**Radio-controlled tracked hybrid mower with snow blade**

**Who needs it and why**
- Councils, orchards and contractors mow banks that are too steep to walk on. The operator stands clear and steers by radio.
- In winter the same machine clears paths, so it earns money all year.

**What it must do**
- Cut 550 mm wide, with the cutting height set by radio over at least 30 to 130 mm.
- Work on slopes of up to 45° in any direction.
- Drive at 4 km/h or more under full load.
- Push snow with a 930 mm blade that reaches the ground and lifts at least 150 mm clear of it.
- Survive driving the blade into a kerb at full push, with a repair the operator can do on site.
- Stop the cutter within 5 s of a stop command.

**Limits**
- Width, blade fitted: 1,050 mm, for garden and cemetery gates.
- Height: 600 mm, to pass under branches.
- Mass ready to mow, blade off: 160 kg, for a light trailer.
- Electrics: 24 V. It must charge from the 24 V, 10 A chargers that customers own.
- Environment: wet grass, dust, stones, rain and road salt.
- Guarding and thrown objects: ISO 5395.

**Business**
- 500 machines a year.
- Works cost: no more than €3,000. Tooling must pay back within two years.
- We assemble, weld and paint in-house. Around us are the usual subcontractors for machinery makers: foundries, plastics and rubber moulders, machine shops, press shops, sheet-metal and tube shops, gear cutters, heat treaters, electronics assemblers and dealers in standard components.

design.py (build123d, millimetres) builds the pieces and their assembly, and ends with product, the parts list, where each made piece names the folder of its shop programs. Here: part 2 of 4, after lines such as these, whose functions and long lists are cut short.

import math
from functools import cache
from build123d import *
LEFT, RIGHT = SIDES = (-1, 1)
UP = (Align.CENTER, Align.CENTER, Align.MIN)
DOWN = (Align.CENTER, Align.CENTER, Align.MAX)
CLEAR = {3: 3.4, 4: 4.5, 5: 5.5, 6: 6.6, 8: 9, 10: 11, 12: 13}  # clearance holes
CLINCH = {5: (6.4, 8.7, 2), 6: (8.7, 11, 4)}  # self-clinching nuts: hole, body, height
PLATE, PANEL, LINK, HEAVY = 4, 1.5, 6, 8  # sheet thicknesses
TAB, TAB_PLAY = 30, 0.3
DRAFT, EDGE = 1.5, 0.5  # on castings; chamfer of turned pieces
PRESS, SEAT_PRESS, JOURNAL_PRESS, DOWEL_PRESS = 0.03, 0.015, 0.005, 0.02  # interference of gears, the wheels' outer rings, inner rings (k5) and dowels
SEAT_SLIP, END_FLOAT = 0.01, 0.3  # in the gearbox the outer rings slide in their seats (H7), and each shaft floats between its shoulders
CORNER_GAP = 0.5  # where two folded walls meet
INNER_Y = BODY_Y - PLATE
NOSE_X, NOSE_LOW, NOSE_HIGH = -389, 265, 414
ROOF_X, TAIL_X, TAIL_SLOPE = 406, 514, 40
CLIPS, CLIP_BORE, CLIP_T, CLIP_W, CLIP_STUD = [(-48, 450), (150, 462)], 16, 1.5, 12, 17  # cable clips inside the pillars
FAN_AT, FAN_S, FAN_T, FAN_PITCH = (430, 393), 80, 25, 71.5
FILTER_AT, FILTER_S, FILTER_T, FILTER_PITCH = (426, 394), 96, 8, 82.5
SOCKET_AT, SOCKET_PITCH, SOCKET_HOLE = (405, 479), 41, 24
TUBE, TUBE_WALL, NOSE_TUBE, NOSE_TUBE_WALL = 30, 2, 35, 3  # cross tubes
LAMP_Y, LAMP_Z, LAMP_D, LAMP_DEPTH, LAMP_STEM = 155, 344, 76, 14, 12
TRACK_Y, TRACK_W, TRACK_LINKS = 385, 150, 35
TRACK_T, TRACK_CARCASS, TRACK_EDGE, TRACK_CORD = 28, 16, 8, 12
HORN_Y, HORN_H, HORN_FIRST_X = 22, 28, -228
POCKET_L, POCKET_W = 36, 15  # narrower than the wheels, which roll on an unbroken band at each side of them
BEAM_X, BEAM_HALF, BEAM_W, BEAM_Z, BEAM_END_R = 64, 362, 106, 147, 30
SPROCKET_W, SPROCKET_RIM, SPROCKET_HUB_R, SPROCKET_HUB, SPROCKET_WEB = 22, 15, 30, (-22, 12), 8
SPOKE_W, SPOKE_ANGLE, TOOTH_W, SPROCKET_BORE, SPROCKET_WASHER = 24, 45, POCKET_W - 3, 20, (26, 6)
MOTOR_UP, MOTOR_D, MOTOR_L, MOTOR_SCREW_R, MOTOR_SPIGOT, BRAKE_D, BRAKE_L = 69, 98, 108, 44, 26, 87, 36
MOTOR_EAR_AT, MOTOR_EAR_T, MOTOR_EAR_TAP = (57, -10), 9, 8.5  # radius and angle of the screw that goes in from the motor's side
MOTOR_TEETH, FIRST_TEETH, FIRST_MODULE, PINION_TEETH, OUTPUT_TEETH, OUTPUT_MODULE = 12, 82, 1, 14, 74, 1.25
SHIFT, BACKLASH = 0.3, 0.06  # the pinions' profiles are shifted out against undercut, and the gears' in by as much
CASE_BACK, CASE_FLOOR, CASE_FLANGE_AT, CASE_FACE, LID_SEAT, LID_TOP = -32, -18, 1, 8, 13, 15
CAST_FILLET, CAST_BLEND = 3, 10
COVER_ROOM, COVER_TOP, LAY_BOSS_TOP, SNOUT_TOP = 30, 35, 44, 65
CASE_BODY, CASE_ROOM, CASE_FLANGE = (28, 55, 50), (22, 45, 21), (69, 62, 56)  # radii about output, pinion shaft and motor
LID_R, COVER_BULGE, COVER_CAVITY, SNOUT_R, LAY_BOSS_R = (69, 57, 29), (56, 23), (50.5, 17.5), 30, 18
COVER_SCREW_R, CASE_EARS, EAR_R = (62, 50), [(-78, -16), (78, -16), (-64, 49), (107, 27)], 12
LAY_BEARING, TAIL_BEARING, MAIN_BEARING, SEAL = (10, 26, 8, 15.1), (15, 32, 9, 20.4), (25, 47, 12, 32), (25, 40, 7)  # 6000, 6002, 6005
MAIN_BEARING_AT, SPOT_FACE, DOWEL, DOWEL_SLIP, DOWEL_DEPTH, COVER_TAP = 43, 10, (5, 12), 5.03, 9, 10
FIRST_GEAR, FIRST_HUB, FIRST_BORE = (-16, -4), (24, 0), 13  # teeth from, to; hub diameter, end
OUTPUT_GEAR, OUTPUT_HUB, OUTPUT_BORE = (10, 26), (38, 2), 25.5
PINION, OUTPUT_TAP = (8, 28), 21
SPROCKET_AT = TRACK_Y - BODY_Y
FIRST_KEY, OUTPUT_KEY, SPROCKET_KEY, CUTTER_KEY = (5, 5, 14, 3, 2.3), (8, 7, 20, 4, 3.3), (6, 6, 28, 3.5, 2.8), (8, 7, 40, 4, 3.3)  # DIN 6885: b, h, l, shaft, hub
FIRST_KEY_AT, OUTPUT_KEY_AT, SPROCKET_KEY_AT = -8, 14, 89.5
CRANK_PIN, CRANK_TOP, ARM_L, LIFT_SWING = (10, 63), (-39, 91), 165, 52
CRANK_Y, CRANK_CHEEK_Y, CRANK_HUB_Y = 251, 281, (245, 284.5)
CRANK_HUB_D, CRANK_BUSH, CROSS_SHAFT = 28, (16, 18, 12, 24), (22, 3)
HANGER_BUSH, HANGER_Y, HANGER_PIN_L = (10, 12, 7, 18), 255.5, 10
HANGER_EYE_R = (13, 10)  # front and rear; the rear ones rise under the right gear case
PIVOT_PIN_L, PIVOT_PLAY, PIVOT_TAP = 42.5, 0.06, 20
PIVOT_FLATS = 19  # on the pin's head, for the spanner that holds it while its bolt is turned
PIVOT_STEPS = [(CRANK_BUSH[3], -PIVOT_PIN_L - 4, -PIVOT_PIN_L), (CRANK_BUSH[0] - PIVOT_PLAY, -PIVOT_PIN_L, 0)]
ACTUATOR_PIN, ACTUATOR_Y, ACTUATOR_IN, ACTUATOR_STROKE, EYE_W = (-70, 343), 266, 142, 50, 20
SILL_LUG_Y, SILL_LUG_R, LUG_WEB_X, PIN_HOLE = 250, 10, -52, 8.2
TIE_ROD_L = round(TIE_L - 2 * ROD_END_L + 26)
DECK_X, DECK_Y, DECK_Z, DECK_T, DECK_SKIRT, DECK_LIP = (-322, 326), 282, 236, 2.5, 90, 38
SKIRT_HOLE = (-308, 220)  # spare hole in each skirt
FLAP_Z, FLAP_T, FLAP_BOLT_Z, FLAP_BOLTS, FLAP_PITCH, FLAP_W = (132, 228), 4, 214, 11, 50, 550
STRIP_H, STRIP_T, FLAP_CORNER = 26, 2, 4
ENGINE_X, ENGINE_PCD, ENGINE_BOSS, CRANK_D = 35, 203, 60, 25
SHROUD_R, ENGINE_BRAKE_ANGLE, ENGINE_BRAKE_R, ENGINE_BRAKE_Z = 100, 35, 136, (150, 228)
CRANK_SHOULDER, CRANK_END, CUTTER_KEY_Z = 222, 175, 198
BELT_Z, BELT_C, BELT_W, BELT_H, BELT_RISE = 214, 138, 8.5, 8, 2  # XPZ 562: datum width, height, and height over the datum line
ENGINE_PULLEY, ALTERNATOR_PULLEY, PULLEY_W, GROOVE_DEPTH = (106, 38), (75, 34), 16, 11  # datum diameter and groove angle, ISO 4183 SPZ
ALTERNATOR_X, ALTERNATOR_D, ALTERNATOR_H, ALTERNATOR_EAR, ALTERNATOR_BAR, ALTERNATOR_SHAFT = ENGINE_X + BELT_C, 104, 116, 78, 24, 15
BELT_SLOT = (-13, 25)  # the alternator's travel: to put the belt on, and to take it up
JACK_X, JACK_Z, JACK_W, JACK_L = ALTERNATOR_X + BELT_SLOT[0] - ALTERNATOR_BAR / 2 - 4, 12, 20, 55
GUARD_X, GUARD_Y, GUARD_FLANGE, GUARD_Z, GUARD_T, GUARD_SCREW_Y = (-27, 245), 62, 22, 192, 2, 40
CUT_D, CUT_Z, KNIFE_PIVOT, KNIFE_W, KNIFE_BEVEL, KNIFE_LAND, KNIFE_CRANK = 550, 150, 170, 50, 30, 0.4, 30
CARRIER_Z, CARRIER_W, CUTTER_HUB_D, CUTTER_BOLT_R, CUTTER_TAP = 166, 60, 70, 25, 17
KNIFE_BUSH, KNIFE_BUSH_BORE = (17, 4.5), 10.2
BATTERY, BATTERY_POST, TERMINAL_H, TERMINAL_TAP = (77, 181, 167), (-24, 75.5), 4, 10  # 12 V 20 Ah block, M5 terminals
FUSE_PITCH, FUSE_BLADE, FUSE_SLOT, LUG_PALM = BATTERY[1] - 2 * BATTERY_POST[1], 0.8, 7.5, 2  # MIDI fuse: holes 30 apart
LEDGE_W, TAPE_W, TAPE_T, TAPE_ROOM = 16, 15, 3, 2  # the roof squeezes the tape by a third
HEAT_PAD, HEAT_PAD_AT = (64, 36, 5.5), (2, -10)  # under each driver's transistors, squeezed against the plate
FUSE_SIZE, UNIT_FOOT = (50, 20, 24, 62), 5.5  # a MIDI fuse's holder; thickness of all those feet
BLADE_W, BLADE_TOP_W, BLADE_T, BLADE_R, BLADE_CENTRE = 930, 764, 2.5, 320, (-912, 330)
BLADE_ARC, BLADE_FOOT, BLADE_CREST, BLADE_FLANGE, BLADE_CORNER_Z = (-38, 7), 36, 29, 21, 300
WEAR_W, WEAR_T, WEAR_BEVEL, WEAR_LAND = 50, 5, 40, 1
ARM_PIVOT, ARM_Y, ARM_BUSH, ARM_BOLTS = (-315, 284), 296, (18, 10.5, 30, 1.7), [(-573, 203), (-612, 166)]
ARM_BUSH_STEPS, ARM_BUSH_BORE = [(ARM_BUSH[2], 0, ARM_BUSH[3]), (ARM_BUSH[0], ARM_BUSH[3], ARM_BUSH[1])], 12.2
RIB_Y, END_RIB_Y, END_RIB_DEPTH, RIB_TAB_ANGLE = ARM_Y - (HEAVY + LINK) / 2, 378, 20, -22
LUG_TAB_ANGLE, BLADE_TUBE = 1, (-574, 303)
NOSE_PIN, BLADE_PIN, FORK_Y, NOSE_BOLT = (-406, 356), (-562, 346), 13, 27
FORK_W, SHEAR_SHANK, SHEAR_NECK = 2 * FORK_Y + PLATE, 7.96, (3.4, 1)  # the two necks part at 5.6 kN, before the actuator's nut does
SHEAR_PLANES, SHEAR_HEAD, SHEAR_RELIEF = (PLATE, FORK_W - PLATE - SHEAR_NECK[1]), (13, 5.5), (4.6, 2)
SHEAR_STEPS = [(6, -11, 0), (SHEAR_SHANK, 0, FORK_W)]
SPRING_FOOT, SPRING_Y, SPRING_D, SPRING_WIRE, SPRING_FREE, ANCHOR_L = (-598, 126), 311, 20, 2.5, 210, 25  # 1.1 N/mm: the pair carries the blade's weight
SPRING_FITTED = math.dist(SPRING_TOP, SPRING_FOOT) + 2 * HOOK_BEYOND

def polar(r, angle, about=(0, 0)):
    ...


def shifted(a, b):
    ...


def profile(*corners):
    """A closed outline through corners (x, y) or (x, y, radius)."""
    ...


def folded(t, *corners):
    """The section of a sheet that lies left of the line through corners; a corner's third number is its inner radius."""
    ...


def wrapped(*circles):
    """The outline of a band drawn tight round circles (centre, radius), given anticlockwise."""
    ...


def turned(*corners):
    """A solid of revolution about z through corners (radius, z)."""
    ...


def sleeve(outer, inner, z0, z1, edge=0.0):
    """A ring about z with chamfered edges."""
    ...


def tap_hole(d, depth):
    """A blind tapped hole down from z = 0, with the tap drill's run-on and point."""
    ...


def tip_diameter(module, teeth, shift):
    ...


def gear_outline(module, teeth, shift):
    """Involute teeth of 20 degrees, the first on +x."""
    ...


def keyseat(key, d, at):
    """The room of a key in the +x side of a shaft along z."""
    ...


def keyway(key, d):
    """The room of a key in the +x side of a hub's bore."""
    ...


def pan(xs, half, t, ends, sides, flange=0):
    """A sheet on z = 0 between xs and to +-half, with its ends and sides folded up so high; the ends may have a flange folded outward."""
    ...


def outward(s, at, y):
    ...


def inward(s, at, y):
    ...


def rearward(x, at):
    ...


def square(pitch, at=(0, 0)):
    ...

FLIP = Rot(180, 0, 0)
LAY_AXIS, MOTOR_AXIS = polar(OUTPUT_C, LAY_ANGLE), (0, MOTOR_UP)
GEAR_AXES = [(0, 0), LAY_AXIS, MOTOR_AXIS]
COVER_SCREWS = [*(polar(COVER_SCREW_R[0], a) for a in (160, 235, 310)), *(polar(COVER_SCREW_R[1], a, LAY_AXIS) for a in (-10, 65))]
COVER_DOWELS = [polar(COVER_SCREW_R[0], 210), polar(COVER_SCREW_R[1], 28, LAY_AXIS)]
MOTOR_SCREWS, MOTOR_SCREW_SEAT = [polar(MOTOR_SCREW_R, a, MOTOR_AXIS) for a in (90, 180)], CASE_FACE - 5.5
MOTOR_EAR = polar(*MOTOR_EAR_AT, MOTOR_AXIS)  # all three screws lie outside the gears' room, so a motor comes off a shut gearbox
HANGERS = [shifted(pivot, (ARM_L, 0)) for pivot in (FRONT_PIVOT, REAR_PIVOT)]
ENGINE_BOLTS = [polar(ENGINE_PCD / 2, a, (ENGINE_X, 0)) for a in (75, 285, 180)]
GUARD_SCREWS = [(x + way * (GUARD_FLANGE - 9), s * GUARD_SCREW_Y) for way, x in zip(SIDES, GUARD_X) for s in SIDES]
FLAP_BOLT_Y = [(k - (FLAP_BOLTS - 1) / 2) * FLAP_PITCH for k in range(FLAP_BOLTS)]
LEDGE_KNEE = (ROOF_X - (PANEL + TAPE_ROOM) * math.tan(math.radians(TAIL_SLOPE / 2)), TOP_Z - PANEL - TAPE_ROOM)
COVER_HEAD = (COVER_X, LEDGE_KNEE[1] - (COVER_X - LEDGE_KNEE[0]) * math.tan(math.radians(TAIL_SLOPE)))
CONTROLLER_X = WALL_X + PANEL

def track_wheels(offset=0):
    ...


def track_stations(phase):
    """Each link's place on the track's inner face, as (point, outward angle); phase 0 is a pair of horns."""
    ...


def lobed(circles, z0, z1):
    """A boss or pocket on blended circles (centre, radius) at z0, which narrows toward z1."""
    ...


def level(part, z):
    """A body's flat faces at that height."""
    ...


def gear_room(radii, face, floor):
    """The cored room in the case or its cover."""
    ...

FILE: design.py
def ear_pad(stock):
    """The pad under an ear, blended into the flange."""
    with BuildPart() as pad:
        add(turned((0, CASE_FACE), (EAR_R + 0.5, CASE_FACE), (EAR_R + 0.5, CASE_FLANGE_AT), (EAR_R - 2, CASE_FLANGE_AT, 2), (EAR_R - 2.2, -PLATE), (0, -PLATE)))
        split(bisect_by=Plane.XY.offset(-stock))
    return pad.part


def gear_case_blank(stock=0):
    """The casting, parted at its open face, with stock there, on its back and under its four ears."""
    top = CASE_FACE + stock
    with BuildPart() as blank:
        add(lobed([*zip(GEAR_AXES, CASE_FLANGE), *((at, EAR_R + 1) for at in CASE_EARS)], top, CASE_FLANGE_AT))
        add(lobed(list(zip(GEAR_AXES, CASE_BODY)), CASE_FLANGE_AT, CASE_BACK - stock))
        fillet(level(blank, CASE_FLANGE_AT)[0].inner_wires()[0].edges(), CAST_FILLET)
        with Locations(*CASE_EARS):
            add(ear_pad(stock))
        add(gear_room(CASE_ROOM, top, CASE_FLOOR), mode=Mode.SUBTRACT)
    return blank.part


def bearing_pocket(size, spare=0):
    """A blind seat down from z = 0, with a lead-in, and a relief under the inner ring."""
    r, deep = (size[1] + SEAT_SLIP) / 2, size[2] + spare
    return turned((0, 1), (r + EDGE, 1), (r + EDGE, 0), (r, -EDGE), (r, -deep), (r - 2.5, -deep), (r - 2.5, -deep - 1), (0, -deep - 1))


def make_gear_case():
    with BuildPart() as case:
        add(gear_case_blank())
        for at, size in (((0, 0), TAIL_BEARING), (LAY_AXIS, LAY_BEARING)):
            with Locations((*at, CASE_FLOOR)):
                add(bearing_pocket(size), mode=Mode.SUBTRACT)
        with Locations((*MOTOR_AXIS, CASE_FLOOR)):
            Hole(MOTOR_SPIGOT / 2)
        with Locations(*[(*at, CASE_FACE) for at in CASE_EARS]):
            Hole(CLEAR[8] / 2)
        with Locations(*[(*at, MOTOR_SCREW_SEAT) for at in MOTOR_SCREWS]):
            Cylinder(SPOT_FACE / 2, CASE_FACE - MOTOR_SCREW_SEAT, align=UP, mode=Mode.SUBTRACT)
            Hole(CLEAR[5] / 2)
        with Locations(Pos(*MOTOR_EAR, CASE_BACK) * FLIP):
            add(tap_hole(5, MOTOR_EAR_TAP), mode=Mode.SUBTRACT)
        with Locations(*[(*at, CASE_FACE) for at in COVER_SCREWS]):
            add(tap_hole(5, COVER_TAP), mode=Mode.SUBTRACT)
        with Locations(*[(*at, CASE_FACE) for at in COVER_DOWELS]):
            Hole((DOWEL[0] - DOWEL_PRESS) / 2, DOWEL_DEPTH)
    return case.part


def gear_cover_blank(stock=0):
    """The casting, parted at its open face, with stock there and on its snout."""
    with BuildPart() as blank:
        add(lobed(list(zip(GEAR_AXES, LID_R)), CASE_FACE - stock, LID_TOP))
        add(lobed(list(zip(GEAR_AXES, COVER_BULGE)), LID_TOP, COVER_TOP))
        add(lobed([((0, 0), SNOUT_R)], COVER_TOP, SNOUT_TOP + stock))
        add(lobed([(LAY_AXIS, LAY_BOSS_R)], COVER_TOP, LAY_BOSS_TOP))
        fillet([edge for z in (LID_TOP, COVER_TOP) for wire in level(blank, z)[0].inner_wires() for edge in wire.edges()], CAST_FILLET)
        add(gear_room(COVER_CAVITY, CASE_FACE - stock, COVER_ROOM), mode=Mode.SUBTRACT)
    return blank.part


def make_gear_cover():
    seat, shoulder = (MAIN_BEARING[1] + SEAT_SLIP) / 2, MAIN_BEARING_AT + MAIN_BEARING[2] + END_FLOAT
    with BuildPart() as cover:
        add(gear_cover_blank())
        add(turned((0, COVER_ROOM), (seat + EDGE, COVER_ROOM), (seat, COVER_ROOM + EDGE), (seat, shoulder), (SEAL[1] / 2, shoulder), (SEAL[1] / 2, SNOUT_TOP), (0, SNOUT_TOP)), mode=Mode.SUBTRACT)
        with Locations(Pos(*LAY_AXIS, COVER_ROOM) * FLIP):
            add(bearing_pocket(LAY_BEARING, END_FLOAT), mode=Mode.SUBTRACT)
        with Locations(*[(*at, LID_SEAT) for at in COVER_SCREWS]):
            Cylinder(SPOT_FACE / 2, 2 * CAST_FILLET, align=UP, mode=Mode.SUBTRACT)
        for d, places in ((CLEAR[5], COVER_SCREWS), (DOWEL_SLIP, COVER_DOWELS)):
            with Locations(*[(*at, LID_TOP) for at in places]):
                Hole(d / 2, LID_TOP - CASE_FACE)
    return cover.part


def step_corners(steps):
    """The outline of a shaft along z from its steps (diameter, from, to); each end that faces away from the largest has a lead-in."""
    corners = []
    for before, (d, z0, z1), after in zip(((0,), *steps), steps, (*steps[1:], (0,))):
        corners += [(d / 2 - EDGE, z0), (d / 2, z0 + EDGE)] if d - before[0] > 4 * EDGE else [(d / 2, z0)]
        corners += [(d / 2, z1 - EDGE), (d / 2 - EDGE, z1)] if d - after[0] > 4 * EDGE else [(d / 2, z1)]
    return corners


def stepped(*steps):
    return turned((0, steps[0][1]), *step_corners(steps), (0, steps[-1][2]))


OUTPUT_STEPS = [(TAIL_BEARING[0] + JOURNAL_PRESS, CASE_FLOOR - TAIL_BEARING[2], CASE_FLOOR), (20, CASE_FLOOR, OUTPUT_HUB[1]), (OUTPUT_BORE + PRESS, OUTPUT_HUB[1], OUTPUT_GEAR[1]), (30, OUTPUT_GEAR[1], MAIN_BEARING_AT),
                (MAIN_BEARING[0] + JOURNAL_PRESS, MAIN_BEARING_AT, SPROCKET_AT + SPROCKET_HUB[0]), (SPROCKET_BORE - 0.02, SPROCKET_AT + SPROCKET_HUB[0], SPROCKET_AT + SPROCKET_HUB[1] - 1)]
PINION_STEPS = [(LAY_BEARING[0] + JOURNAL_PRESS, CASE_FLOOR - LAY_BEARING[2], CASE_FLOOR), (12, CASE_FLOOR, FIRST_GEAR[0]), (FIRST_BORE + PRESS, FIRST_GEAR[0], FIRST_HUB[1]), (15, FIRST_HUB[1], PINION[0]),
                (tip_diameter(OUTPUT_MODULE, PINION_TEETH, SHIFT), *PINION), (14, PINION[1], COVER_ROOM), (LAY_BEARING[0] + JOURNAL_PRESS, COVER_ROOM, COVER_ROOM + LAY_BEARING[2])]


def tooth_gaps(module, teeth, span):
    with BuildPart() as gaps:
        with BuildSketch(Plane.XY.offset(span[0])):
            Circle(module * (teeth / 2 + 2))
            add(gear_outline(module, teeth, SHIFT), mode=Mode.SUBTRACT)
        extrude(amount=span[1] - span[0])
    return gaps.part


def make_output_shaft():
    with BuildPart() as shaft:
        add(stepped(*OUTPUT_STEPS))
        add(keyseat(OUTPUT_KEY, OUTPUT_BORE, OUTPUT_KEY_AT), mode=Mode.SUBTRACT)
        add(keyseat(SPROCKET_KEY, SPROCKET_BORE, SPROCKET_KEY_AT), mode=Mode.SUBTRACT)
        with Locations((0, 0, OUTPUT_STEPS[-1][2])):
            add(tap_hole(8, OUTPUT_TAP), mode=Mode.SUBTRACT)
    return shaft.part


def make_pinion_shaft():
    with BuildPart() as shaft:
        add(stepped(*PINION_STEPS))
        add(tooth_gaps(OUTPUT_MODULE, PINION_TEETH, PINION), mode=Mode.SUBTRACT)
        add(keyseat(FIRST_KEY, FIRST_BORE, FIRST_KEY_AT), mode=Mode.SUBTRACT)
    return shaft.part


def bore_corners(d, z0, z1):
    return [(d / 2 + EDGE, z0), (d / 2, z0 + EDGE), (d / 2, z1 - EDGE), (d / 2 + EDGE, z1)]


def spur_gear(module, teeth, span, hub, bore, key):
    low, high = min(span[0], hub[1]), max(span[1], hub[1])
    with BuildPart() as gear:
        with BuildSketch(Plane.XY.offset(span[0])):
            add(gear_outline(module, teeth, -SHIFT))
        extrude(amount=span[1] - span[0])
        with Locations((0, 0, low)):
            Cylinder(hub[0] / 2, high - low, align=UP)
        add(turned((0, low), *bore_corners(bore, low, high), (0, high)), mode=Mode.SUBTRACT)
        add(keyway(key, bore), mode=Mode.SUBTRACT)
    return gear.part


def make_first_gear():
    return spur_gear(FIRST_MODULE, FIRST_TEETH, FIRST_GEAR, FIRST_HUB, FIRST_BORE, FIRST_KEY)


def make_output_gear():
    return spur_gear(OUTPUT_MODULE, OUTPUT_TEETH, OUTPUT_GEAR, OUTPUT_HUB, OUTPUT_BORE, OUTPUT_KEY)


# Deck lift
def crank(top, arm):
    """A crank plate about its pivot: with the eye for the cross shaft, with the lifting arm, or with both."""
    hub, pin = ((0, 0), 19), (CRANK_PIN, 12)
    with BuildPart() as plate:
        with BuildSketch(Plane.XZ):
            add(wrapped(hub, pin))
            if top:
                add(wrapped(hub, ((-5, 56), 10), (CRANK_TOP, 17)))
                add(wrapped(pin, (CRANK_TOP, 12), ((-12, 56), 10)))
            if arm:
                add(wrapped(hub, ((ARM_L, 0), 13)))
            for d, at, cut in ((CRANK_HUB_D + 0.3, (0, 0), True), (PIN_HOLE, CRANK_PIN, True), (CROSS_SHAFT[0] + 0.3, CRANK_TOP, top), (HANGER_BUSH[1], (ARM_L, 0), arm)):
                if cut:
                    with Locations(at):
                        Circle(d / 2, mode=Mode.SUBTRACT)
        extrude(amount=LINK / 2, both=True)
    return plate.part


def make_front_crank():
    return crank(top=True, arm=True)


def make_crank_cheek():
    return crank(top=True, arm=False)


def make_rear_crank():
    return crank(top=False, arm=True)


def make_crank_hub():
    return sleeve(CRANK_HUB_D, CRANK_BUSH[1], 0, CRANK_HUB_Y[1] - CRANK_HUB_Y[0], EDGE)


def make_cross_shaft():
    half = CRANK_CHEEK_Y + LINK / 2
    return sleeve(CROSS_SHAFT[0], CROSS_SHAFT[0] - 2 * CROSS_SHAFT[1], -half, half)


def make_crank_pin():
    """Bolted to the side plate at z = 0; its head keeps the crank on."""
    with BuildPart() as pin:
        add(stepped(*PIVOT_STEPS))
        with BuildSketch():
            Rectangle(2 * CRANK_BUSH[3], PIVOT_FLATS)
        extrude(amount=PIVOT_STEPS[0][1], mode=Mode.INTERSECT)
        add(tap_hole(10, PIVOT_TAP), mode=Mode.SUBTRACT)
    return pin.part


def make_tie_rod():
    """M8 at both ends."""
    return stepped((8, -TIE_ROD_L / 2, TIE_ROD_L / 2))


# Deck and cutter
def belt_slots(width, ys):
    with BuildSketch() as slots:
        with Locations(*[(ALTERNATOR_X + sum(BELT_SLOT) / 2, y) for y in ys]):
            SlotCenterToCenter(BELT_SLOT[1] - BELT_SLOT[0], width)
    return slots.sketch


def make_deck_pan():
    """Its top lies on z = 0. Skirts and rear wall reach below the knives and are welded at the corners; only the front has a short lip, far from the knives."""
    with BuildPart() as deck:
        add(FLIP * pan(DECK_X, DECK_Y, DECK_T, (DECK_LIP, DECK_SKIRT), DECK_SKIRT))
        with BuildSketch():
            for d, places in ((ENGINE_BOSS + 0.6, [(ENGINE_X, 0)]), (CLEAR[8], ENGINE_BOLTS), (CLINCH[6][0], GUARD_SCREWS)):
                with Locations(*places):
                    Circle(d / 2)
            add(belt_slots(CLEAR[8], (-ALTERNATOR_EAR, ALTERNATOR_EAR)))
            add(belt_slots(30, (0,)))
        extrude(amount=-DECK_T, mode=Mode.SUBTRACT)
        with Locations(*[rearward(DECK_X[1], (y, FLAP_BOLT_Z - DECK_Z)) for y in FLAP_BOLT_Y]):
            Hole(CLEAR[6] / 2)
        with Locations(outward(LEFT, shifted(SKIRT_HOLE, (0, -DECK_Z)), DECK_Y)):
            Hole(CLEAR[6] / 2)
    return deck.part


def make_jack_lug():
    """Stands on the deck, tapped M6 for a screw that pushes the alternator back against the belt."""
    with BuildPart() as lug:
        with BuildSketch(Plane.XZ):
            add(profile((-JACK_W / 2, 0), (JACK_W / 2, 0), (JACK_W / 2, JACK_Z + JACK_W / 2, 6), (-JACK_W / 2, JACK_Z + JACK_W / 2, 6)))
            with Locations((0, JACK_Z)):
                Circle(3, mode=Mode.SUBTRACT)
        extrude(amount=LINK / 2, both=True)
    return lug.part


def hanger(at, eye):
    """Stands on the deck, tapped M8 for the screw on which a lifting arm turns."""
    high = at[1] - DECK_Z
    with BuildPart() as part:
        with BuildSketch(Plane.XZ):
            add(profile((-22, 0), (eye, 0), (eye, high + eye, eye - 1), (-eye, high + eye, eye - 3)))
            with Locations((0, high)):
                Circle(4, mode=Mode.SUBTRACT)
        extrude(amount=HEAVY / 2, both=True)
    return part.part


def make_front_hanger():
    return hanger(HANGERS[0], HANGER_EYE_R[0])


def make_rear_hanger():
    return hanger(HANGERS[1], HANGER_EYE_R[1])


def bolted_strip(low, high, t):
    with BuildPart() as part:
        with BuildSketch():
            with Locations((0, (low + high) / 2)):
                RectangleRounded(FLAP_W, high - low, FLAP_CORNER)
            with Locations(*[(y, 0) for y in FLAP_BOLT_Y]):
                Circle(CLEAR[6] / 2, mode=Mode.SUBTRACT)
        extrude(amount=t)
    return part.part


def make_debris_flap():
    return bolted_strip(FLAP_Z[0] - FLAP_BOLT_Z, FLAP_Z[1] - FLAP_BOLT_Z, FLAP_T)


def make_flap_strip():
    return bolted_strip(-STRIP_H / 2, STRIP_H / 2, STRIP_T)


def make_belt_guard():
    """A tray that the deck closes; only the cutter's hub passes through its floor, which lies on z = 0."""
    high = DECK_Z - DECK_T - GUARD_Z
    with BuildPart() as guard:
        add(pan(GUARD_X, GUARD_Y, GUARD_T, (high, high), high - CORNER_GAP, GUARD_FLANGE))
        with Locations((ENGINE_X, 0, GUARD_T)):
            Hole(CUTTER_HUB_D / 2 + 2)
        with Locations(*[(*at, high) for at in GUARD_SCREWS]):
            Hole(CLEAR[6] / 2)
    return guard.part


def vee_width(angle, over):
    """Half the width of a belt or its groove, so far over the datum line."""
    return BELT_W / 2 + over * math.tan(math.radians(angle / 2))


def pulley_profile(pulley, bore):
    """Its groove lies about z = 0."""
    rim, half = pulley[0] / 2 + BELT_RISE, PULLEY_W / 2
    groove = [(rim - deep, vee_width(pulley[1], BELT_RISE - deep)) for deep in (GROOVE_DEPTH, 0)]
    upper = [*groove, (rim, half - EDGE), (rim - EDGE, half), (bore / 2 + EDGE, half), (bore / 2, half - EDGE)]
    return [(r, -z) for r, z in upper[::-1]] + upper


def make_engine_pulley():
    with BuildPart() as pulley:
        add(turned(*pulley_profile(ENGINE_PULLEY, CRANK_D)))
        add(keyway(CUTTER_KEY, CRANK_D), mode=Mode.SUBTRACT)
    return pulley.part


def make_alternator_pulley():
    with BuildPart() as pulley:
        add(turned(*pulley_profile(ALTERNATOR_PULLEY, ALTERNATOR_SHAFT)))
        add(keyway(FIRST_KEY, ALTERNATOR_SHAFT), mode=Mode.SUBTRACT)
    return pulley.part


CUTTER_HUB_L = BELT_Z - PULLEY_W / 2 - CARRIER_Z - LINK


def make_cutter_hub():
    with BuildPart() as hub:
        add(sleeve(CUTTER_HUB_D, CRANK_D, 0, CUTTER_HUB_L, EDGE))
        add(keyway(CUTTER_KEY, CRANK_D), mode=Mode.SUBTRACT)
        with Locations(*[Pos(0, s * CUTTER_BOLT_R) * FLIP for s in SIDES]):
            add(tap_hole(8, CUTTER_TAP), mode=Mode.SUBTRACT)
    return hub.part


def make_knife_carrier():
    with BuildPart() as carrier:
        with BuildSketch():
            SlotCenterToCenter(2 * KNIFE_PIVOT, CARRIER_W, rotation=90)
            for d, y in ((CLEAR[10], 0), (CLEAR[8], CUTTER_BOLT_R), (KNIFE_BUSH_BORE, KNIFE_PIVOT)):
                with Locations(*{(0, -y), (0, y)}):
                    Circle(d / 2, mode=Mode.SUBTRACT)
        extrude(amount=LINK)
    return carrier.part


def make_knife_bush():
    """Clamped by the knife's bolt, so that the knife stays free to swing."""
    with BuildPart() as bush:
        add(stepped((KNIFE_BUSH[0], 0, KNIFE_BUSH[1])))
        Hole(KNIFE_BUSH_BORE / 2)
    return bush.part


KNIFE_DROP = CARRIER_Z - KNIFE_BUSH[1] + 0.2 - CUT_Z
KNIFE_TIP = CUT_D / 2 - KNIFE_PIVOT
KNIFE_KNEE = 28 + KNIFE_DROP / math.tan(math.radians(KNIFE_CRANK))
KNIFE_EDGE = KNIFE_KNEE + 6


def make_knife():
    """Swings about the origin, and is cranked down under the bolts' heads; the leading edge is bevelled.
    The tip is an arc about the pivot, so it never leaves the cutting circle."""
    with BuildPart() as knife:
        with BuildSketch(Plane.XZ):
            add(folded(PLATE, (-22, 0), (28, 0, 8), (KNIFE_KNEE, -KNIFE_DROP, 8), (KNIFE_TIP + 1, -KNIFE_DROP)))
        extrude(amount=KNIFE_W / 2, both=True)
        Cylinder(KNIFE_TIP, 4 * KNIFE_DROP, rotation=(0, 0, 180), mode=Mode.INTERSECT)
        fillet(knife.edges().filter_by(Axis.Z).group_by(Axis.X)[0], 18)
        Hole(KNIFE_BUSH[0] / 2 + 0.15, 2 * PLATE)
        with BuildSketch(Plane.YZ.offset(KNIFE_EDGE)):
            add(profile((-KNIFE_W / 2, KNIFE_LAND - KNIFE_DROP), ((PLATE - KNIFE_LAND) / math.tan(math.radians(KNIFE_BEVEL)) - KNIFE_W / 2, PLATE - KNIFE_DROP), (-KNIFE_W / 2, PLATE - KNIFE_DROP)))
        extrude(amount=KNIFE_TIP - KNIFE_EDGE, mode=Mode.SUBTRACT)
    return knife.part


# Snow blade
BLADE_TOE, BLADE_BROW = (polar(BLADE_R, a, BLADE_CENTRE) for a in BLADE_ARC)
BLADE_BACK = BLADE_R + BLADE_T


def on_blade(angle, r=BLADE_R):
    """The plane that touches the mouldboard there, with x across the machine, y up the board and z to its back."""
    x, z = polar(r, angle, BLADE_CENTRE)
    return Plane(origin=(x, 0, z), x_dir=(0, 1, 0), z_dir=(math.cos(math.radians(angle)), 0, math.sin(math.radians(angle))))


def make_mouldboard():
    low, high = BLADE_ARC
    belly = polar(BLADE_R / math.cos(math.radians(high - low) / 2), (low + high) / 2, BLADE_CENTRE)
    crest = polar(BLADE_CREST, high + 90, BLADE_BROW)
    with BuildPart() as part:
        with BuildSketch(Plane.XZ):
            add(folded(BLADE_T, polar(BLADE_FLANGE, high, crest), (*crest, BLADE_T), (*belly, BLADE_R), polar(BLADE_FOOT, low - 90, BLADE_TOE)))
        extrude(amount=BLADE_W / 2, both=True)
        with BuildSketch(on_blade(high / 2)):  # the top corners are cut back
            start, end = BLADE_CORNER_Z - BLADE_CENTRE[1] - BLADE_R * math.radians(high / 2), BLADE_R * math.radians(high / 2) + BLADE_CREST - 4 * BLADE_T
            for s in SIDES:
                add(profile((s * BLADE_W / 2, start), (s * BLADE_W / 2, end + 30), (s * BLADE_TOP_W / 2, end + 30), (s * BLADE_TOP_W / 2, end)))
        extrude(amount=40, both=True, mode=Mode.SUBTRACT)
        for angle, y, t in ((RIB_TAB_ANGLE, RIB_Y, LINK), (LUG_TAB_ANGLE, FORK_Y, PLATE)):
            with BuildSketch(on_blade(angle)):
                with Locations(*[(s * y, 0) for s in SIDES]):
                    Rectangle(t + TAB_PLAY, TAB + TAB_PLAY)
            extrude(amount=10, both=True, mode=Mode.SUBTRACT)
    return part.part


def make_wear_strip():
    """Lies on z = 0 with its bevelled edge at y = 0."""
    with BuildPart() as strip:
        with BuildSketch(Plane.YZ):
            add(profile((0, 0), (WEAR_W, 0), (WEAR_W, WEAR_T), ((WEAR_T - WEAR_LAND) / math.tan(math.radians(WEAR_BEVEL)), WEAR_T), (0, WEAR_LAND)))
        extrude(amount=BLADE_W / 2, both=True)
    return strip.part


def blade_plate(t, *corners, holes=(), tab=None):
    """A plate that is welded edgewise to the mouldboard's back."""
    with BuildPart() as plate:
        with BuildSketch(Plane.XZ):
            add(profile(*corners))
            with Locations(BLADE_CENTRE):
                Circle(BLADE_BACK, mode=Mode.SUBTRACT)
            if tab is not None:
                with Locations(polar(BLADE_BACK, tab, BLADE_CENTRE)):
                    Rectangle(2 * BLADE_T, TAB, rotation=tab)
            for d, at in holes:
                with Locations(at):
                    Circle(d / 2, mode=Mode.SUBTRACT)
        extrude(amount=t / 2, both=True)
    return plate.part


def make_blade_rib():
    foot, head = (polar(BLADE_R - 2, a, BLADE_CENTRE) for a in (BLADE_ARC[0] + 1, 5))
    return blade_plate(LINK, foot, (-626, 122, 30), (-574, 96, 16), (-553, 210, 60), (-555, 326, 10), (-575, head[1], 6), head, holes=[(6, SPRING_FOOT), *((CLEAR[10], at) for at in ARM_BOLTS)], tab=RIB_TAB_ANGLE)


def make_end_rib():
    low, high, r = BLADE_ARC[0] + 2, BLADE_ARC[1], BLADE_BACK + END_RIB_DEPTH
    belly = polar(r / math.cos(math.radians(high - low) / 2), (low + high) / 2, BLADE_CENTRE)
    brow, under_flange = polar(BLADE_BACK, high, BLADE_CENTRE), BLADE_CREST - BLADE_T
    return blade_plate(PLATE, polar(BLADE_R - 2, low, BLADE_CENTRE), polar(r, low, BLADE_CENTRE), (*belly, r), polar(under_flange, high + 90, polar(r, high, BLADE_CENTRE)),
                       (*polar(under_flange, high + 90, brow), BLADE_T + 1), brow, polar(BLADE_R - 2, high, BLADE_CENTRE))


def make_blade_lug():
    (x, z), foot = BLADE_PIN, BLADE_TUBE[1] + TUBE / 2
    return blade_plate(PLATE, (x - 34, foot), (x, foot), (x + 10, z - 7, 9), (x + 10, z + 7, 9), (x - 34, z + 20), holes=[(PIN_HOLE, BLADE_PIN)], tab=LUG_TAB_ANGLE)


def make_push_arm():
    with BuildPart() as arm:
        with BuildSketch(Plane.XZ):
            add(profile((-594, 221, 6), (-638, 149, 6), (-462, 150, 250), (-375, 200, 80), (-338, 218, 60), polar(22, -35, ARM_PIVOT), polar(22, 128, ARM_PIVOT), (-442, 223, 300)))
            with Locations(ARM_PIVOT):
                Circle(22)
            for d, places in ((ARM_BUSH[0] + 0.2, [ARM_PIVOT]), (CLEAR[10], ARM_BOLTS), (18, [(-409, 222)])):
                with Locations(*places):
                    Circle(d / 2, mode=Mode.SUBTRACT)
        extrude(amount=HEAVY / 2, both=True)
    return arm.part


def make_arm_bush():
    """Clamped by the pivot bolt, so that the arm stays free."""
    with BuildPart() as bush:
        add(stepped(*ARM_BUSH_STEPS))
        add(turned((0, 0), *bore_corners(ARM_BUSH_BORE, 0, ARM_BUSH[1]), (0, ARM_BUSH[1])), mode=Mode.SUBTRACT)
    return bush.part


def make_nose_plate():
    with BuildPart() as plate:
        with BuildSketch():
            SlotOverall(2 * NOSE_BOLT + 26, 42, rotation=90)
            with Locations(*[(0, k * NOSE_BOLT) for k in SIDES]):
                Circle(CLEAR[6] / 2, mode=Mode.SUBTRACT)
        extrude(amount=PLATE)
    return plate.part


def make_nose_ear():
    reach = NOSE_X - PLATE - NOSE_PIN[0]
    with BuildPart() as ear:
        with BuildSketch(Plane.XZ):
            add(wrapped(((0, 0), 9.5), ((reach + 10, 0), 19)))
            with Locations((reach, 0)):
                Rectangle(40, 60, align=(Align.MIN, Align.CENTER), mode=Mode.SUBTRACT)
            Circle(PIN_HOLE / 2, mode=Mode.SUBTRACT)
        extrude(amount=PLATE / 2, both=True)
    return ear.part


def make_shear_bolt():
    """Pins the actuator's rod to the blade, and parts at a kerb so that the blade folds under. Its shoulder ends on z = 0."""
    flats, head = SHEAR_HEAD
    with BuildPart() as bolt:
        add(turned((0, SHEAR_STEPS[0][1]), *step_corners(SHEAR_STEPS)[:-2], (SHEAR_SHANK / 2, FORK_W), (0, FORK_W)))
        with BuildSketch(Plane.XY.offset(FORK_W)):
            RegularPolygon(flats / 2, 6, major_radius=False)
        extrude(amount=head)
        for z in SHEAR_PLANES:
            add(sleeve(flats, SHEAR_NECK[0], z, z + SHEAR_NECK[1]), mode=Mode.SUBTRACT)
        add(sleeve(flats, SHEAR_RELIEF[0], -SHEAR_RELIEF[1], 0), mode=Mode.SUBTRACT)
    return bolt.part

def make_blade_spring():
    r = (SPRING_D - SPRING_WIRE) / 2
    with BuildPart() as spring:
        add(sleeve(SPRING_D, SPRING_D - 2 * SPRING_WIRE, 1.5 * r, SPRING_FITTED - 1.5 * r))
        with Locations((0, 0, r), (0, 0, SPRING_FITTED - r)):
            Torus(r, SPRING_WIRE / 2, rotation=(90, 0, 0))
        Box(2 * SPRING_D, 2 * SPRING_D, SPRING_FITTED, align=UP, mode=Mode.INTERSECT)
    return spring.part


# Bought units
def make_track():
    """A rubber track as it lies round its wheels: H-shaped tread blocks, two rows of horns, and pockets for the sprocket."""
    half = TRACK_W / 2
    block = [(-9, 38), (-19, 13), (-25, 13), (-17, 43), (-23, 56), (-17, 59), (-7, 48), (6, 48), (17, 70), (23, 69), (15, 42), (21, 29), (15, 26), (6, 38)]
    link = lambda point, angle: Plane(origin=(point[0], 0, point[1]), x_dir=(math.sin(math.radians(angle)), 0, -math.cos(math.radians(angle))), z_dir=(math.cos(math.radians(angle)), 0, math.sin(math.radians(angle)))).location
    with BuildPart() as tread:
        with BuildSketch(Plane.XY.offset(TRACK_T + 0.5)):
            add(profile(*block))
        extrude(amount=2 - TRACK_T, taper=-11)
        with BuildSketch(Plane.YZ):  # the tread is crowned
            add(profile((half - 24, TRACK_T + 0.5), (half + 2, TRACK_EDGE + 4), (half + 2, TRACK_T + 0.5)))
        extrude(amount=40, both=True, mode=Mode.SUBTRACT)
        with BuildSketch(Plane.XY.offset(4)):
            with Locations((0, HORN_Y)):
                Rectangle(22, 17)
        with BuildSketch(Plane.XY.offset(-HORN_H)):
            with Locations((0, HORN_Y)):
                Rectangle(9, 7)
        loft()
        with Locations(*[(s * 4, half - 2, 1) for s in SIDES]):  # the mould's vents leave fine ribs on the inner face
            Box(1.5, 40, 1.8, align=(Align.CENTER, Align.MAX, Align.MAX))
        mirror(about=Plane.XZ)
    with BuildPart() as pocket:
        with Locations((0, 0, TRACK_CORD + 1)):
            Box(POCKET_L, POCKET_W, 18, align=DOWN)
            Box(12, 4, 10)
    with BuildPart() as envelope:
        with BuildSketch(Plane.XZ):
            add(wrapped(*track_wheels(TRACK_T)))
        extrude(amount=half, both=True)
    with BuildPart() as track:
        with BuildSketch(Plane.YZ.offset(BEAM_X)):
            shoulder = [(half, 0), (half, TRACK_EDGE), (half - 24, TRACK_CARCASS), (1.5, TRACK_CARCASS), (1.5, TRACK_CARCASS - 1.2)]
            add(profile(*[(y, TRACK_T - z) for y, z in shoulder], *[(-y, TRACK_T - z) for y, z in shoulder[::-1]]))
        sweep(path=(Plane.XZ * wrapped(*track_wheels())).wire())
        with Locations(*[link(*station) for station in track_stations(0)]):
            add(tread.part)
        add(envelope.part, mode=Mode.INTERSECT)
        with Locations(*[link(*station) for station in track_stations(0.5)]):
            add(pocket.part, mode=Mode.SUBTRACT)
    return track.part


def make_motor_stator():
    """The magnet can of the track motor, about its own axis; z counts as in the gearbox."""
    return sleeve(MOTOR_D - 1, 66, CASE_BACK - MOTOR_L + 14, CASE_BACK - 20)


def make_motor_flange():
    r = MOTOR_D / 2
    with BuildPart() as flange:
        add(turned((6.05, CASE_BACK - 20), (r, CASE_BACK - 20), (r, CASE_BACK), (MOTOR_SPIGOT / 2 - 0.02, CASE_BACK), (MOTOR_SPIGOT / 2 - 0.02, CASE_BACK + 3.5), (MOTOR_SPIGOT / 2 - 0.5, CASE_BACK + 4), (6.05, CASE_BACK + 4)))
        with BuildSketch(Plane.XY.offset(CASE_BACK)):
            add(wrapped((polar(r - 8, MOTOR_EAR_AT[1]), 12), (polar(*MOTOR_EAR_AT), 6)))
            with Locations(polar(*MOTOR_EAR_AT)):
                Circle(CLEAR[5] / 2, mode=Mode.SUBTRACT)
        extrude(amount=-MOTOR_EAR_T)
        with Locations(*[(x, y - MOTOR_UP, CASE_BACK) for x, y in MOTOR_SCREWS]):
            Hole(2.5, 15)
    return flange.part


def make_motor_brush_end():
    return sleeve(MOTOR_D, 12.1, CASE_BACK - MOTOR_L, CASE_BACK - MOTOR_L + 14, 1)


def make_motor_brake():
    """Coil, springs and armature plate, with the room in which the disc turns."""
    face, r = CASE_BACK - MOTOR_L, BRAKE_D / 2
    return turned((0, face - BRAKE_L), (r, face - BRAKE_L, 3), (r, face), (31, face), (31, face - 6.4), (13, face - 6.4), (13, face - 22), (0, face - 22))


def make_motor_rotor():
    """Brake disc, commutator, armature, and the shaft on which the pinion is cut."""
    face, pinion = CASE_BACK - MOTOR_L, (FIRST_GEAR[0] - 1, FIRST_GEAR[1] + 1)
    with BuildPart() as rotor:
        add(stepped((24, face - 18, face - 6.2), (60, face - 6.2, face - 0.2), (12, face - 0.2, face + 14.2), (28, face + 14.2, face + 32), (64.5, face + 32, CASE_BACK - 26), (18, CASE_BACK - 26, CASE_BACK - 20.2),
                    (12, CASE_BACK - 20.2, CASE_BACK + 4), (10, CASE_BACK + 4, pinion[0]), (tip_diameter(FIRST_MODULE, MOTOR_TEETH, SHIFT), *pinion)))
        add(tooth_gaps(FIRST_MODULE, MOTOR_TEETH, pinion), mode=Mode.SUBTRACT)
    return rotor.part


def cross_head(d):
    """The pan head of a small screw in a bought unit."""
    with BuildPart() as head:
        add(turned((0, 0), (d / 2, 0), (d / 2, 0.4 * d, 0.2 * d), (0, 0.4 * d)))
        with Locations((0, 0, 0.4 * d)):
            for angle in (0, 90):
                Box(0.55 * d, 0.14 * d, 0.4 * d, rotation=(0, 0, angle), mode=Mode.SUBTRACT)
    return head.part


@cache
def make_actuator_housing():
    """Rear eye, gear case and tube of a short-built actuator; the rear pin is the origin and the rod points to +x."""
    case = lambda less: profile(*[(s * (y - less), z - math.copysign(less, z), r - less) for s, y, z, r in ((-1, 18, -18, 8), (1, 18, -18, 8), (1, 19, 59, 18), (-1, 19, 59, 18))])
    with BuildPart() as housing:
        with BuildSketch(Plane.XZ):
            add(wrapped(((0, 0), 9), ((4, 0), 9)))
            Circle(PIN_HOLE / 2, mode=Mode.SUBTRACT)
        extrude(amount=EYE_W / 2, both=True)
        with BuildSketch(Plane.YZ.offset(10.5)):
            add(case(0))
        extrude(amount=19.5)
        with BuildSketch(Plane.YZ.offset(30)):
            RectangleRounded(34, 35, 9)
            Circle(10.1, mode=Mode.SUBTRACT)
        extrude(amount=90)
        with Locations(rearward(30, (0, 40))):
            Cylinder(18.5, 11, align=UP)
        with Locations(*[rearward(30, (s * 14, 18)) for s in SIDES]):  # case screws on their bosses
            Cylinder(4, 6, align=UP)
            with Locations((0, 0, 6)):
                add(cross_head(5.6))
        with BuildSketch(Plane.YZ.offset(26)):  # seam of the gear case
            Rectangle(50, 140)
            add(case(0.5), mode=Mode.SUBTRACT)
        extrude(amount=0.6, mode=Mode.SUBTRACT)
    return housing.part


def make_actuator_motor():
    with BuildPart() as motor:
        with Locations(rearward(41, (0, 40))):
            Cylinder(19, 58, align=UP)
    return motor.part


def make_actuator_end_cap():
    with BuildPart() as cap:
        with Locations(rearward(99, (0, 40))):
            add(turned((0, 0), (18.5, 0), (18.5, 4, 1.5), (6, 4), (6, 7, 1), (0, 7)))
            with Locations(*[(0, s * 12.5, 4) for s in SIDES]):
                add(cross_head(4.5))
    return cap.part


def make_actuator_seal_cap():
    with BuildPart() as cap:
        with BuildSketch(Plane.YZ.offset(120)):
            RectangleRounded(34, 35, 9)
            Circle(10.05, mode=Mode.SUBTRACT)
        extrude(amount=9)
    return cap.part


def make_actuator_rod():
    """Its eye is the origin."""
    with BuildPart() as rod:
        with Locations(rearward(9, (0, 0))):
            Cylinder(10, ACTUATOR_IN - 30 + 9, align=DOWN)
        chamfer(rod.edges().filter_by(GeomType.CIRCLE), 1.5)
        with Locations(Rot(90, 0, 0)):
            Cylinder(PIN_HOLE / 2, 2 * EYE_W, mode=Mode.SUBTRACT)
    return rod.part


def make_engine_crankcase():
    """Sump with three mounting lugs, finned cylinder and valve cover; z = 0 is the mounting face."""
    with BuildPart() as case:
        add(turned((0, -8), (ENGINE_BOSS / 2 - 1, -8), (ENGINE_BOSS / 2, -7), (ENGINE_BOSS / 2, 0), (48, 0), (48, 8), (0, 8)))
        with Locations((-18, 0)):  # the sump bulges toward the cylinder
            add(turned((0, 8), (86, 8, 6), (88, 60), (86, 132, 8), (0, 132)))
        with Locations((0, 0, 132)):
            Hole(15.1)
        with BuildSketch():
            for x, y in ENGINE_BOLTS:
                add(wrapped(((x - ENGINE_X, y), 12), ((0.45 * (x - ENGINE_X), 0.45 * y), 22)))
        extrude(amount=24)
        with Locations(*[(x - ENGINE_X, y, 24) for x, y in ENGINE_BOLTS]):
            Hole(4)
        with BuildSketch(Plane.YZ.offset(-60)):
            with Locations((0, 82)):
                RectangleRounded(84, 76, 16)
        extrude(amount=-135)
        with BuildSketch(*[Plane.YZ.offset(-104 - 11 * k) for k in range(8)]):
            with Locations((0, 82)):
                RectangleRounded(112, 96, 10)
        extrude(amount=3)
        with BuildSketch(Plane.YZ.offset(-195)):
            with Locations((0, 82)):
                RectangleRounded(78, 70, 14)
        extrude(amount=-26, taper=10)
        with Locations(outward(LEFT, (-150, 112), 0)):  # inlet pipe and carburettor
            Cylinder(14, 70, align=UP)
        with Locations((-150, -58, 100)):
            Cylinder(11, 34, align=DOWN)
        with Locations(Pos(-8, 80, 60) * Rot(-25, 0, 0)):  # oil filler with its dipstick
            add(turned((0, 0), (10, 0), (10, 96), (14, 96), (14, 108, 2), (0, 108)))
            with Locations((0, 0, 108)):
                Box(24, 5, 9, align=UP)
        with Locations(outward(RIGHT, (-165, 85), 0)):  # exhaust port
            Cylinder(13, 66, align=UP)
    return case.part


def make_engine_crankshaft():
    """Keyed 25 mm end, tapped M10, with the flywheel on top."""
    end, shoulder = CRANK_END - DECK_Z, CRANK_SHOULDER - DECK_Z
    with BuildPart() as shaft:
        add(stepped((CRANK_D - 0.02, end, shoulder), (30, shoulder, 132.2), (44, 132.2, 142), (170, 142, 180)))
        add(keyseat(CUTTER_KEY, CRANK_D, CUTTER_KEY_Z - DECK_Z), mode=Mode.SUBTRACT)
        with Locations(Pos(0, 0, end) * FLIP):
            add(tap_hole(10, 26), mode=Mode.SUBTRACT)
    return shaft.part


def make_engine_shroud():
    with BuildPart() as shroud:
        add(turned((0, 132), (SHROUD_R, 132), (SHROUD_R, 232, 24), (0, 232)))
        with BuildSketch(Plane.XY.offset(132)):
            with Locations((-120, 0)):
                RectangleRounded(140, 120, 20)
        extrude(amount=58, taper=6)
        add(turned((0, 132), (78, 132), (92, 140), (92, 224, 18), (0, 224)), mode=Mode.SUBTRACT)
    return shroud.part


def make_engine_brake():
    """A spring presses its shoe on the flywheel and earths the ignition; a solenoid holds it off."""
    with BuildPart() as brake:
        with BuildSketch(Plane.XY.offset(ENGINE_BRAKE_Z[0])):
            with Locations(polar(ENGINE_BRAKE_R - 25, ENGINE_BRAKE_ANGLE)):
                RectangleRounded(50, 44, 6, rotation=ENGINE_BRAKE_ANGLE)
            Circle(SHROUD_R, mode=Mode.SUBTRACT)
        extrude(amount=ENGINE_BRAKE_Z[1] - ENGINE_BRAKE_Z[0])
    return brake.part


def make_engine_recoil_starter():
    """Round housing with a honeycomb intake, the rope's guide and the handle."""
    cells = [(12 * (i + j % 2 / 2), 6 * math.sqrt(3) * j) for i in range(-6, 7) for j in range(-6, 7)]
    with BuildPart() as starter:
        add(turned((0, 257), (68, 257, 4), (69, 232), (75, 232), (74, 262, 7), (22, 262), (20, 264), (0, 264)))
        with BuildSketch(Plane.XY.offset(256)):
            with Locations(*[cell for cell in cells if 27 < math.hypot(*cell) < 60]):
                RegularPolygon(5.2, 6, rotation=30)
        extrude(amount=7, mode=Mode.SUBTRACT)
        with BuildSketch(Plane.XY.offset(232)):
            add(wrapped((polar(78, 45), 16), ((128, 42), 20)))
        extrude(amount=16)
        with Locations(Pos(128, 42, 244) * Rot(0, 18, 0)):
            Cone(7, 9, 44, align=UP)
            with Locations(Pos(0, 0, 46) * Rot(90, 0, 0)):
                Cylinder(8, 66)
    return starter.part


def make_engine_fuel_tank():
    with BuildPart() as tank:
        with BuildSketch(Plane(origin=(0, 0, 0), x_dir=(*polar(1, -98), 0), z_dir=(*polar(1, -188), 0))):
            add(profile((100, 140), (150, 140, 14), (150, 226, 18), (100, 226, 6)))
        revolve(axis=Axis.Z, revolution_arc=112)
        with Locations((*polar(120, -50), 222)):
            Cylinder(20, 20, align=UP)
            with Locations((0, 0, 16)):
                add(turned((0, 0), (31, 0), (30, 25, 4), (0, 27)))
                with PolarLocations(30, 8):  # grips of the cap
                    Cylinder(3, 20, align=UP)
    return tank.part


def make_engine_air_cleaner():
    with BuildPart() as cleaner:
        with Locations((-150, -70, 98)):
            Box(150, 96, 92, align=(Align.CENTER, Align.MAX, Align.MIN))
        fillet(cleaner.edges(), 14)
        with BuildSketch(Plane.XZ.offset(112)):  # rim of its lid
            with Locations((-150, 144)):
                RectangleRounded(154, 96, 16)
        extrude(amount=5)
    return cleaner.part


def make_engine_silencer():
    with BuildPart() as silencer:
        with Locations((-150, 66, 50)):
            Box(170, 100, 125, align=(Align.CENTER, Align.MIN, Align.MIN))
        fillet(silencer.edges(), 28)
        with BuildSketch(Plane.XY.offset(110)):  # lower edge of its guard
            with Locations((-150, 116)):
                RectangleRounded(174, 104, 30)
                Rectangle(60, 110, align=(Align.CENTER, Align.MAX), mode=Mode.SUBTRACT)
        extrude(amount=4)
        with Locations(Pos(-90, 128, 145) * Rot(0, 40, 0)):  # the tailpipe blows up and back through the open bay, clear of deck, hood and tank
            add(sleeve(24, 20, 0, 75))
    return silencer.part


def make_alternator_body():
    r = ALTERNATOR_D / 2
    with BuildPart() as body:
        add(turned((8.6, 0), (r, 0), (r, 30), (r - 2, 30), (r - 2, 80), (r, 80), (r, ALTERNATOR_H, 10), (0, ALTERNATOR_H), (0, 84), (32, 84), (32, 24), (8.6, 24)))
        with BuildSketch():
            RectangleRounded(ALTERNATOR_BAR, 2 * ALTERNATOR_EAR + ALTERNATOR_BAR, 5)
            Circle(r - 10, mode=Mode.SUBTRACT)
        extrude(amount=ALTERNATOR_BAR)
        with Locations(*[(0, s * ALTERNATOR_EAR, ALTERNATOR_BAR) for s in SIDES]):
            Hole(4)
    return body.part


def make_alternator_rotor():
    low = BELT_Z - PULLEY_W / 2 - DECK_Z
    with BuildPart() as rotor:
        add(stepped((12, low - 9, low + 0.5), (ALTERNATOR_SHAFT - 0.02, low + 0.5, low + PULLEY_W), (22, low + PULLEY_W, -0.5), (17, -0.5, 24.2), (63, 24.2, 83.8)))
        add(keyseat(FIRST_KEY, ALTERNATOR_SHAFT, low + PULLEY_W / 2), mode=Mode.SUBTRACT)
    return rotor.part


def make_v_belt():
    (d, angle), edges = ENGINE_PULLEY, (BELT_RISE, BELT_RISE - BELT_H)
    side = [(-d / 2 - over, vee_width(angle, over)) for over in edges]
    with BuildPart() as belt:
        with BuildSketch(Plane.XZ):
            add(profile(*[(x, -z) for x, z in side], *side[::-1]))
        sweep(path=wrapped(((0, 0), d / 2), ((BELT_C, 0), ALTERNATOR_PULLEY[0] / 2)).wire())
    return belt.part


def make_battery():
    with BuildPart() as battery:
        Box(*BATTERY, align=UP)
        fillet(battery.edges(), 3)
        with Locations(*[(BATTERY_POST[0], s * BATTERY_POST[1], BATTERY[2]) for s in SIDES]):
            Cylinder(6, TERMINAL_H, align=UP)
            with Locations((0, 0, TERMINAL_H)):
                Hole(2.5, TERMINAL_TAP)
    return battery.part


def make_battery_fuse():
    """Links the two batteries, so that no lead leaves them unfused."""
    with BuildPart() as fuse:
        with BuildSketch():
            RectangleRounded(12, FUSE_PITCH + 13, 2)
            with Locations(*[(0, s * FUSE_PITCH / 2) for s in SIDES]):
                SlotOverall(FUSE_SLOT, CLEAR[5], rotation=90, mode=Mode.SUBTRACT)
        extrude(amount=FUSE_BLADE)
        with Locations((0, 0, FUSE_BLADE / 2)):
            Box(12, 16, 8)
    return fuse.part


def make_battery_lug():
    """Its palm lies on z = 0, and its barrel points to -y."""
    with BuildPart() as lug:
        with BuildSketch():
            with Locations((0, -2.5)):
                RectangleRounded(11, 17, 4)
            Circle(CLEAR[5] / 2, mode=Mode.SUBTRACT)
        extrude(amount=LUG_PALM)
        with Locations(Pos(0, -8, 4) * Rot(90, 0, 0)):
            Cylinder(4, 13, align=UP)
    return lug.part


def make_roof_seal():
    """Foam tape along both ledges and the rear cover's flange, before the roof squeezes it."""
    start, end = (polar(up, 180 - TAIL_SLOPE, COVER_HEAD) for up in (4 + TAPE_W, 4))
    with BuildPart() as seal:
        with BuildSketch(*[Plane.XZ.offset(s * (INNER_Y - TAPE_W / 2)) for s in SIDES]):
            add(folded(TAPE_T, (CONTROLLER_X + 1, LEDGE_KNEE[1]), (*LEDGE_KNEE, PANEL + 2), end))
        extrude(amount=TAPE_W / 2, both=True)
        with BuildSketch(Plane.XZ):
            add(folded(TAPE_T, start, end))
        extrude(amount=INNER_Y, both=True)
    return seal.part


def make_heat_pad():
    with BuildPart() as pad:
        Box(*HEAT_PAD, align=UP)
    return pad.part


def make_aerial():
    return turned((0, -14), (LAMP_STEM / 2, -14), (LAMP_STEM / 2, 0), (23, 0), (22, 14, 6), (0, 14))


def make_cable_clip():
    """Its foot lies on z = 0 about the stud, and its loop runs along x."""
    r = CLIP_BORE / 2 + CLIP_T
    with BuildPart() as clip:
        with BuildSketch(Plane.YZ):
            with Locations((-CLIP_STUD, 0)):
                Rectangle(CLIP_STUD + CLIP_W / 2, 2 * CLIP_T, align=Align.MIN)
                with Locations((0, r)):
                    Circle(r)
                    Circle(CLIP_BORE / 2, mode=Mode.SUBTRACT)
        extrude(amount=CLIP_W / 2, both=True)
        with Locations((0, 0, 2 * CLIP_T)):
            Hole(CLEAR[5] / 2, 2 * CLIP_T)
        Cylinder(3.5, 1.2, align=UP, mode=Mode.SUBTRACT)  # room for the stud's flange
    return clip.part


def make_lamp_housing():
    r = LAMP_D / 2
    return turned((3, -14), (LAMP_STEM / 2, -14), (LAMP_STEM / 2, 0), (r + 2, 0), (r + 1, LAMP_DEPTH, 1), (r - 3, LAMP_DEPTH), (r - 3, 2), (3, 2))


def make_lamp_reflector():
    r = LAMP_D / 2 - 3
    with BuildPart() as reflector:
        with Locations((0, 0, 2)):
            Cylinder(r, LAMP_DEPTH - 2, align=UP)
        with Locations((0, 0, LAMP_DEPTH)):
            with Locations((0, 0), *[polar(22, 60 * k) for k in range(6)]):
                Cone(3, 10.5, 9, align=DOWN, mode=Mode.SUBTRACT)
    return reflector.part


def make_lamp_lens():
    """With a fluted rim."""
    r = LAMP_D / 2 - 1
    with BuildPart() as lens:
        add(turned((0, LAMP_DEPTH), (r, LAMP_DEPTH), (r, LAMP_DEPTH + 4), (r - 4, LAMP_DEPTH + 5), (0, LAMP_DEPTH + 7)))
        with BuildSketch(Plane.XY.offset(LAMP_DEPTH + 1)):
            with PolarLocations(r, 48, start_angle=3):
                Rectangle(2, 2, rotation=45)
        extrude(amount=5, mode=Mode.SUBTRACT)
    return lens.part


def make_fan():
    with BuildPart() as fan:
        with BuildSketch():
            RectangleRounded(FAN_S, FAN_S, 4)
            Circle(FAN_S / 2 - 2, mode=Mode.SUBTRACT)
            with Locations(*square(FAN_PITCH)):
                Circle(2.15, mode=Mode.SUBTRACT)
        extrude(amount=FAN_T)
        for angle in (45, 135):  # struts
            Box(FAN_S - 3, 3, 3, rotation=(0, 0, angle), align=UP)
        Cylinder(16, FAN_T - 2, align=UP)
        with PolarLocations(25, 7):
            with Locations((0, 0, 13)):
                Box(22, 18, 1.2, rotation=(40, 0, 0))
    return fan.part


def make_vent_filter():
    with BuildPart() as vent:
        with BuildSketch():
            RectangleRounded(FILTER_S, FILTER_S, 4)
            with Locations(*square(FILTER_PITCH)):
                Circle(CLEAR[4] / 2, mode=Mode.SUBTRACT)
            with GridLocations(5, 1, 15, 1):
                Rectangle(2.6, FILTER_S - 22, mode=Mode.SUBTRACT)
        extrude(amount=FILTER_T - 2)
    return vent.part


def make_charging_socket():
    with BuildPart() as socket:
        with BuildSketch():
            add(wrapped(((-SOCKET_PITCH / 2, 0), 6), ((0, 0), 16)))
            mirror(about=Plane.YZ)
            with Locations(*[(s * SOCKET_PITCH / 2, 0) for s in SIDES]):
                Circle(CLEAR[4] / 2, mode=Mode.SUBTRACT)
        extrude(amount=3)
        with BuildSketch():  # the flap, with its hinge along the top
            RectangleRounded(30, 26, 4)
        extrude(amount=9)
        with Locations(Pos(0, 13, 6) * Rot(0, 90, 0)):
            Cylinder(3.5, 26)
        Cylinder(SOCKET_HOLE / 2 - 0.2, 26, align=DOWN)
    return socket.part


def make_footed_unit(length, width, height, pitch):
    """A cased unit along y with a foot at each end for an M4 screw."""
    with BuildPart() as unit:
        Box(width, length, height, align=UP)
        fillet(unit.edges().filter_by(Axis.Z), 3)
        with BuildSketch():
            SlotOverall(pitch + 11, 13, rotation=90)
            with Locations(*[(0, s * pitch / 2) for s in SIDES]):
                Circle(CLEAR[4] / 2, mode=Mode.SUBTRACT)
        extrude(amount=UNIT_FOOT)
        with Locations(*[(0, s * length / 4, height) for s in SIDES]):  # terminals
            Cylinder(4, 6, align=UP)
    return unit.part


def make_panel_button(head_d, rise, depth):
    """A unit for a 22.3 hole: collar and head in front of the panel, thread and contacts behind it."""
    return turned((0, -depth), (9.8, -depth), (9.8, -13), (11, -13), (11, 0), (14.5, 0), (14.5, 7, 1), (9, 7), (9, max(rise - 14, 7.5)), (head_d / 2, max(rise - 14, 7.5)), (head_d / 2, rise, 2), (0, rise))


def make_key_switch():
    with BuildPart() as switch:
        add(make_panel_button(20, 10, 47))
        with Locations((0, 0, 10)):
            Box(2.4, 9, 8, align=DOWN, mode=Mode.SUBTRACT)
    return switch.part


def make_panel_ring():
    return sleeve(29, 22, 0, 6, 0.5)


def barbed_case(width, height, depth):
    """The case behind the panel, with a snap wedge above and below."""
    with BuildPart() as case:
        Box(width, height, depth, align=DOWN)
        with BuildSketch(Plane.YZ):
            for s in SIDES:
                add(profile((s * height / 2, -PANEL), (s * (height / 2 + 0.6), -PANEL), (s * height / 2, -8)))
        extrude(amount=3, both=True)
    return case.part


def make_light_switch():
    with BuildPart() as switch:
        add(barbed_case(12.7, 19, 17))
        Box(15, 21, 2, align=UP)
        with BuildSketch(Plane.YZ):
            add(profile((-8, 2), (8, 2), (8, 5), (-8, 2.5)))
        extrude(amount=5, both=True)
    return switch.part


def make_battery_meter():
    with BuildPart() as meter:
        add(barbed_case(45.3, 26.3, 20))
        Box(48, 29, 2.5, align=UP)
        with Locations((0, 0, 2.5)):
            Box(36, 16, 0.6, align=DOWN, mode=Mode.SUBTRACT)
    return meter.part


def make_grommet(hole, bore, lip):
    r = hole / 2
    return turned((bore / 2, 2), (r + lip, 2), (r + lip, 0), (r, 0), (r, -PANEL), (r + lip, -PANEL), (r + lip, -PANEL - 2), (bore / 2, -PANEL - 2))


STICKS, GIMBAL_R, CONSOLE_H = [(s * 55, 109) for s in SIDES], 25.5, 3


def mirrored(*corners):
    """An outline and its mirror image in the y axis."""
    return [profile(*[(s * c[0], *c[1:]) for c in corners[::s]]) for s in SIDES]


def make_transmitter_case():
    """Stands on its feet; the face is y = 0, toward -y."""
    half = [(68, 4, 4), (91, 12, 10), (90, 95, 40), (84, 156, 14), (42, 176, 10), (24, 178, 4)]
    with BuildPart() as case:
        with BuildSketch(Plane.XZ):
            add(profile(*half, *[(-c[0], *c[1:]) for c in half[::-1]]))
        extrude(amount=-46)
        chamfer(case.faces().sort_by(Axis.Y)[0].edges(), 3)
        with Locations(*[(s * 66, 25, 0) for s in SIDES]):
            Box(14, 36, 8, align=UP)
        with Locations(*[Pos(s * 78, 22, 152) * Rot(0, s * 30, 0) for s in SIDES]):  # shoulder switches
            Cone(2, 2.8, 20, align=UP)
        with BuildSketch(Plane.XZ):  # middle console, ledges of the trims, and ribbed grips
            with Locations((0, 119)):
                RectangleRounded(49, 106, 3)
            add(mirrored((27, 70), (66, 70), (62, 78), (31, 78)))
            add(mirrored((58, 14, 3), (86, 17, 4), (86, 74, 2), (68, 68, 4), (55, 55, 3), (58, 46, 4)))
        extrude(amount=CONSOLE_H)
        with BuildSketch(Plane.XZ.offset(CONSOLE_H)):
            for s in SIDES:
                with Locations(*[(s * 76, 24 + 12 * k) for k in range(4)]):
                    SlotOverall(17, 2, rotation=s * 15)
            with Locations((0, 98)):
                Circle(8)
        extrude(amount=-1.5, mode=Mode.SUBTRACT)
        with Locations((0, 0, 98)):  # eye for the neck strap
            add(sleeve(18, 10, -1.5, 1.5))
        with Locations(*[inward(LEFT, at, 0) for at in STICKS]):
            Cone(GIMBAL_R + 3, GIMBAL_R, 3, align=UP, mode=Mode.SUBTRACT)
        add(make_transmitter_panels(), mode=Mode.SUBTRACT)
    return case.part
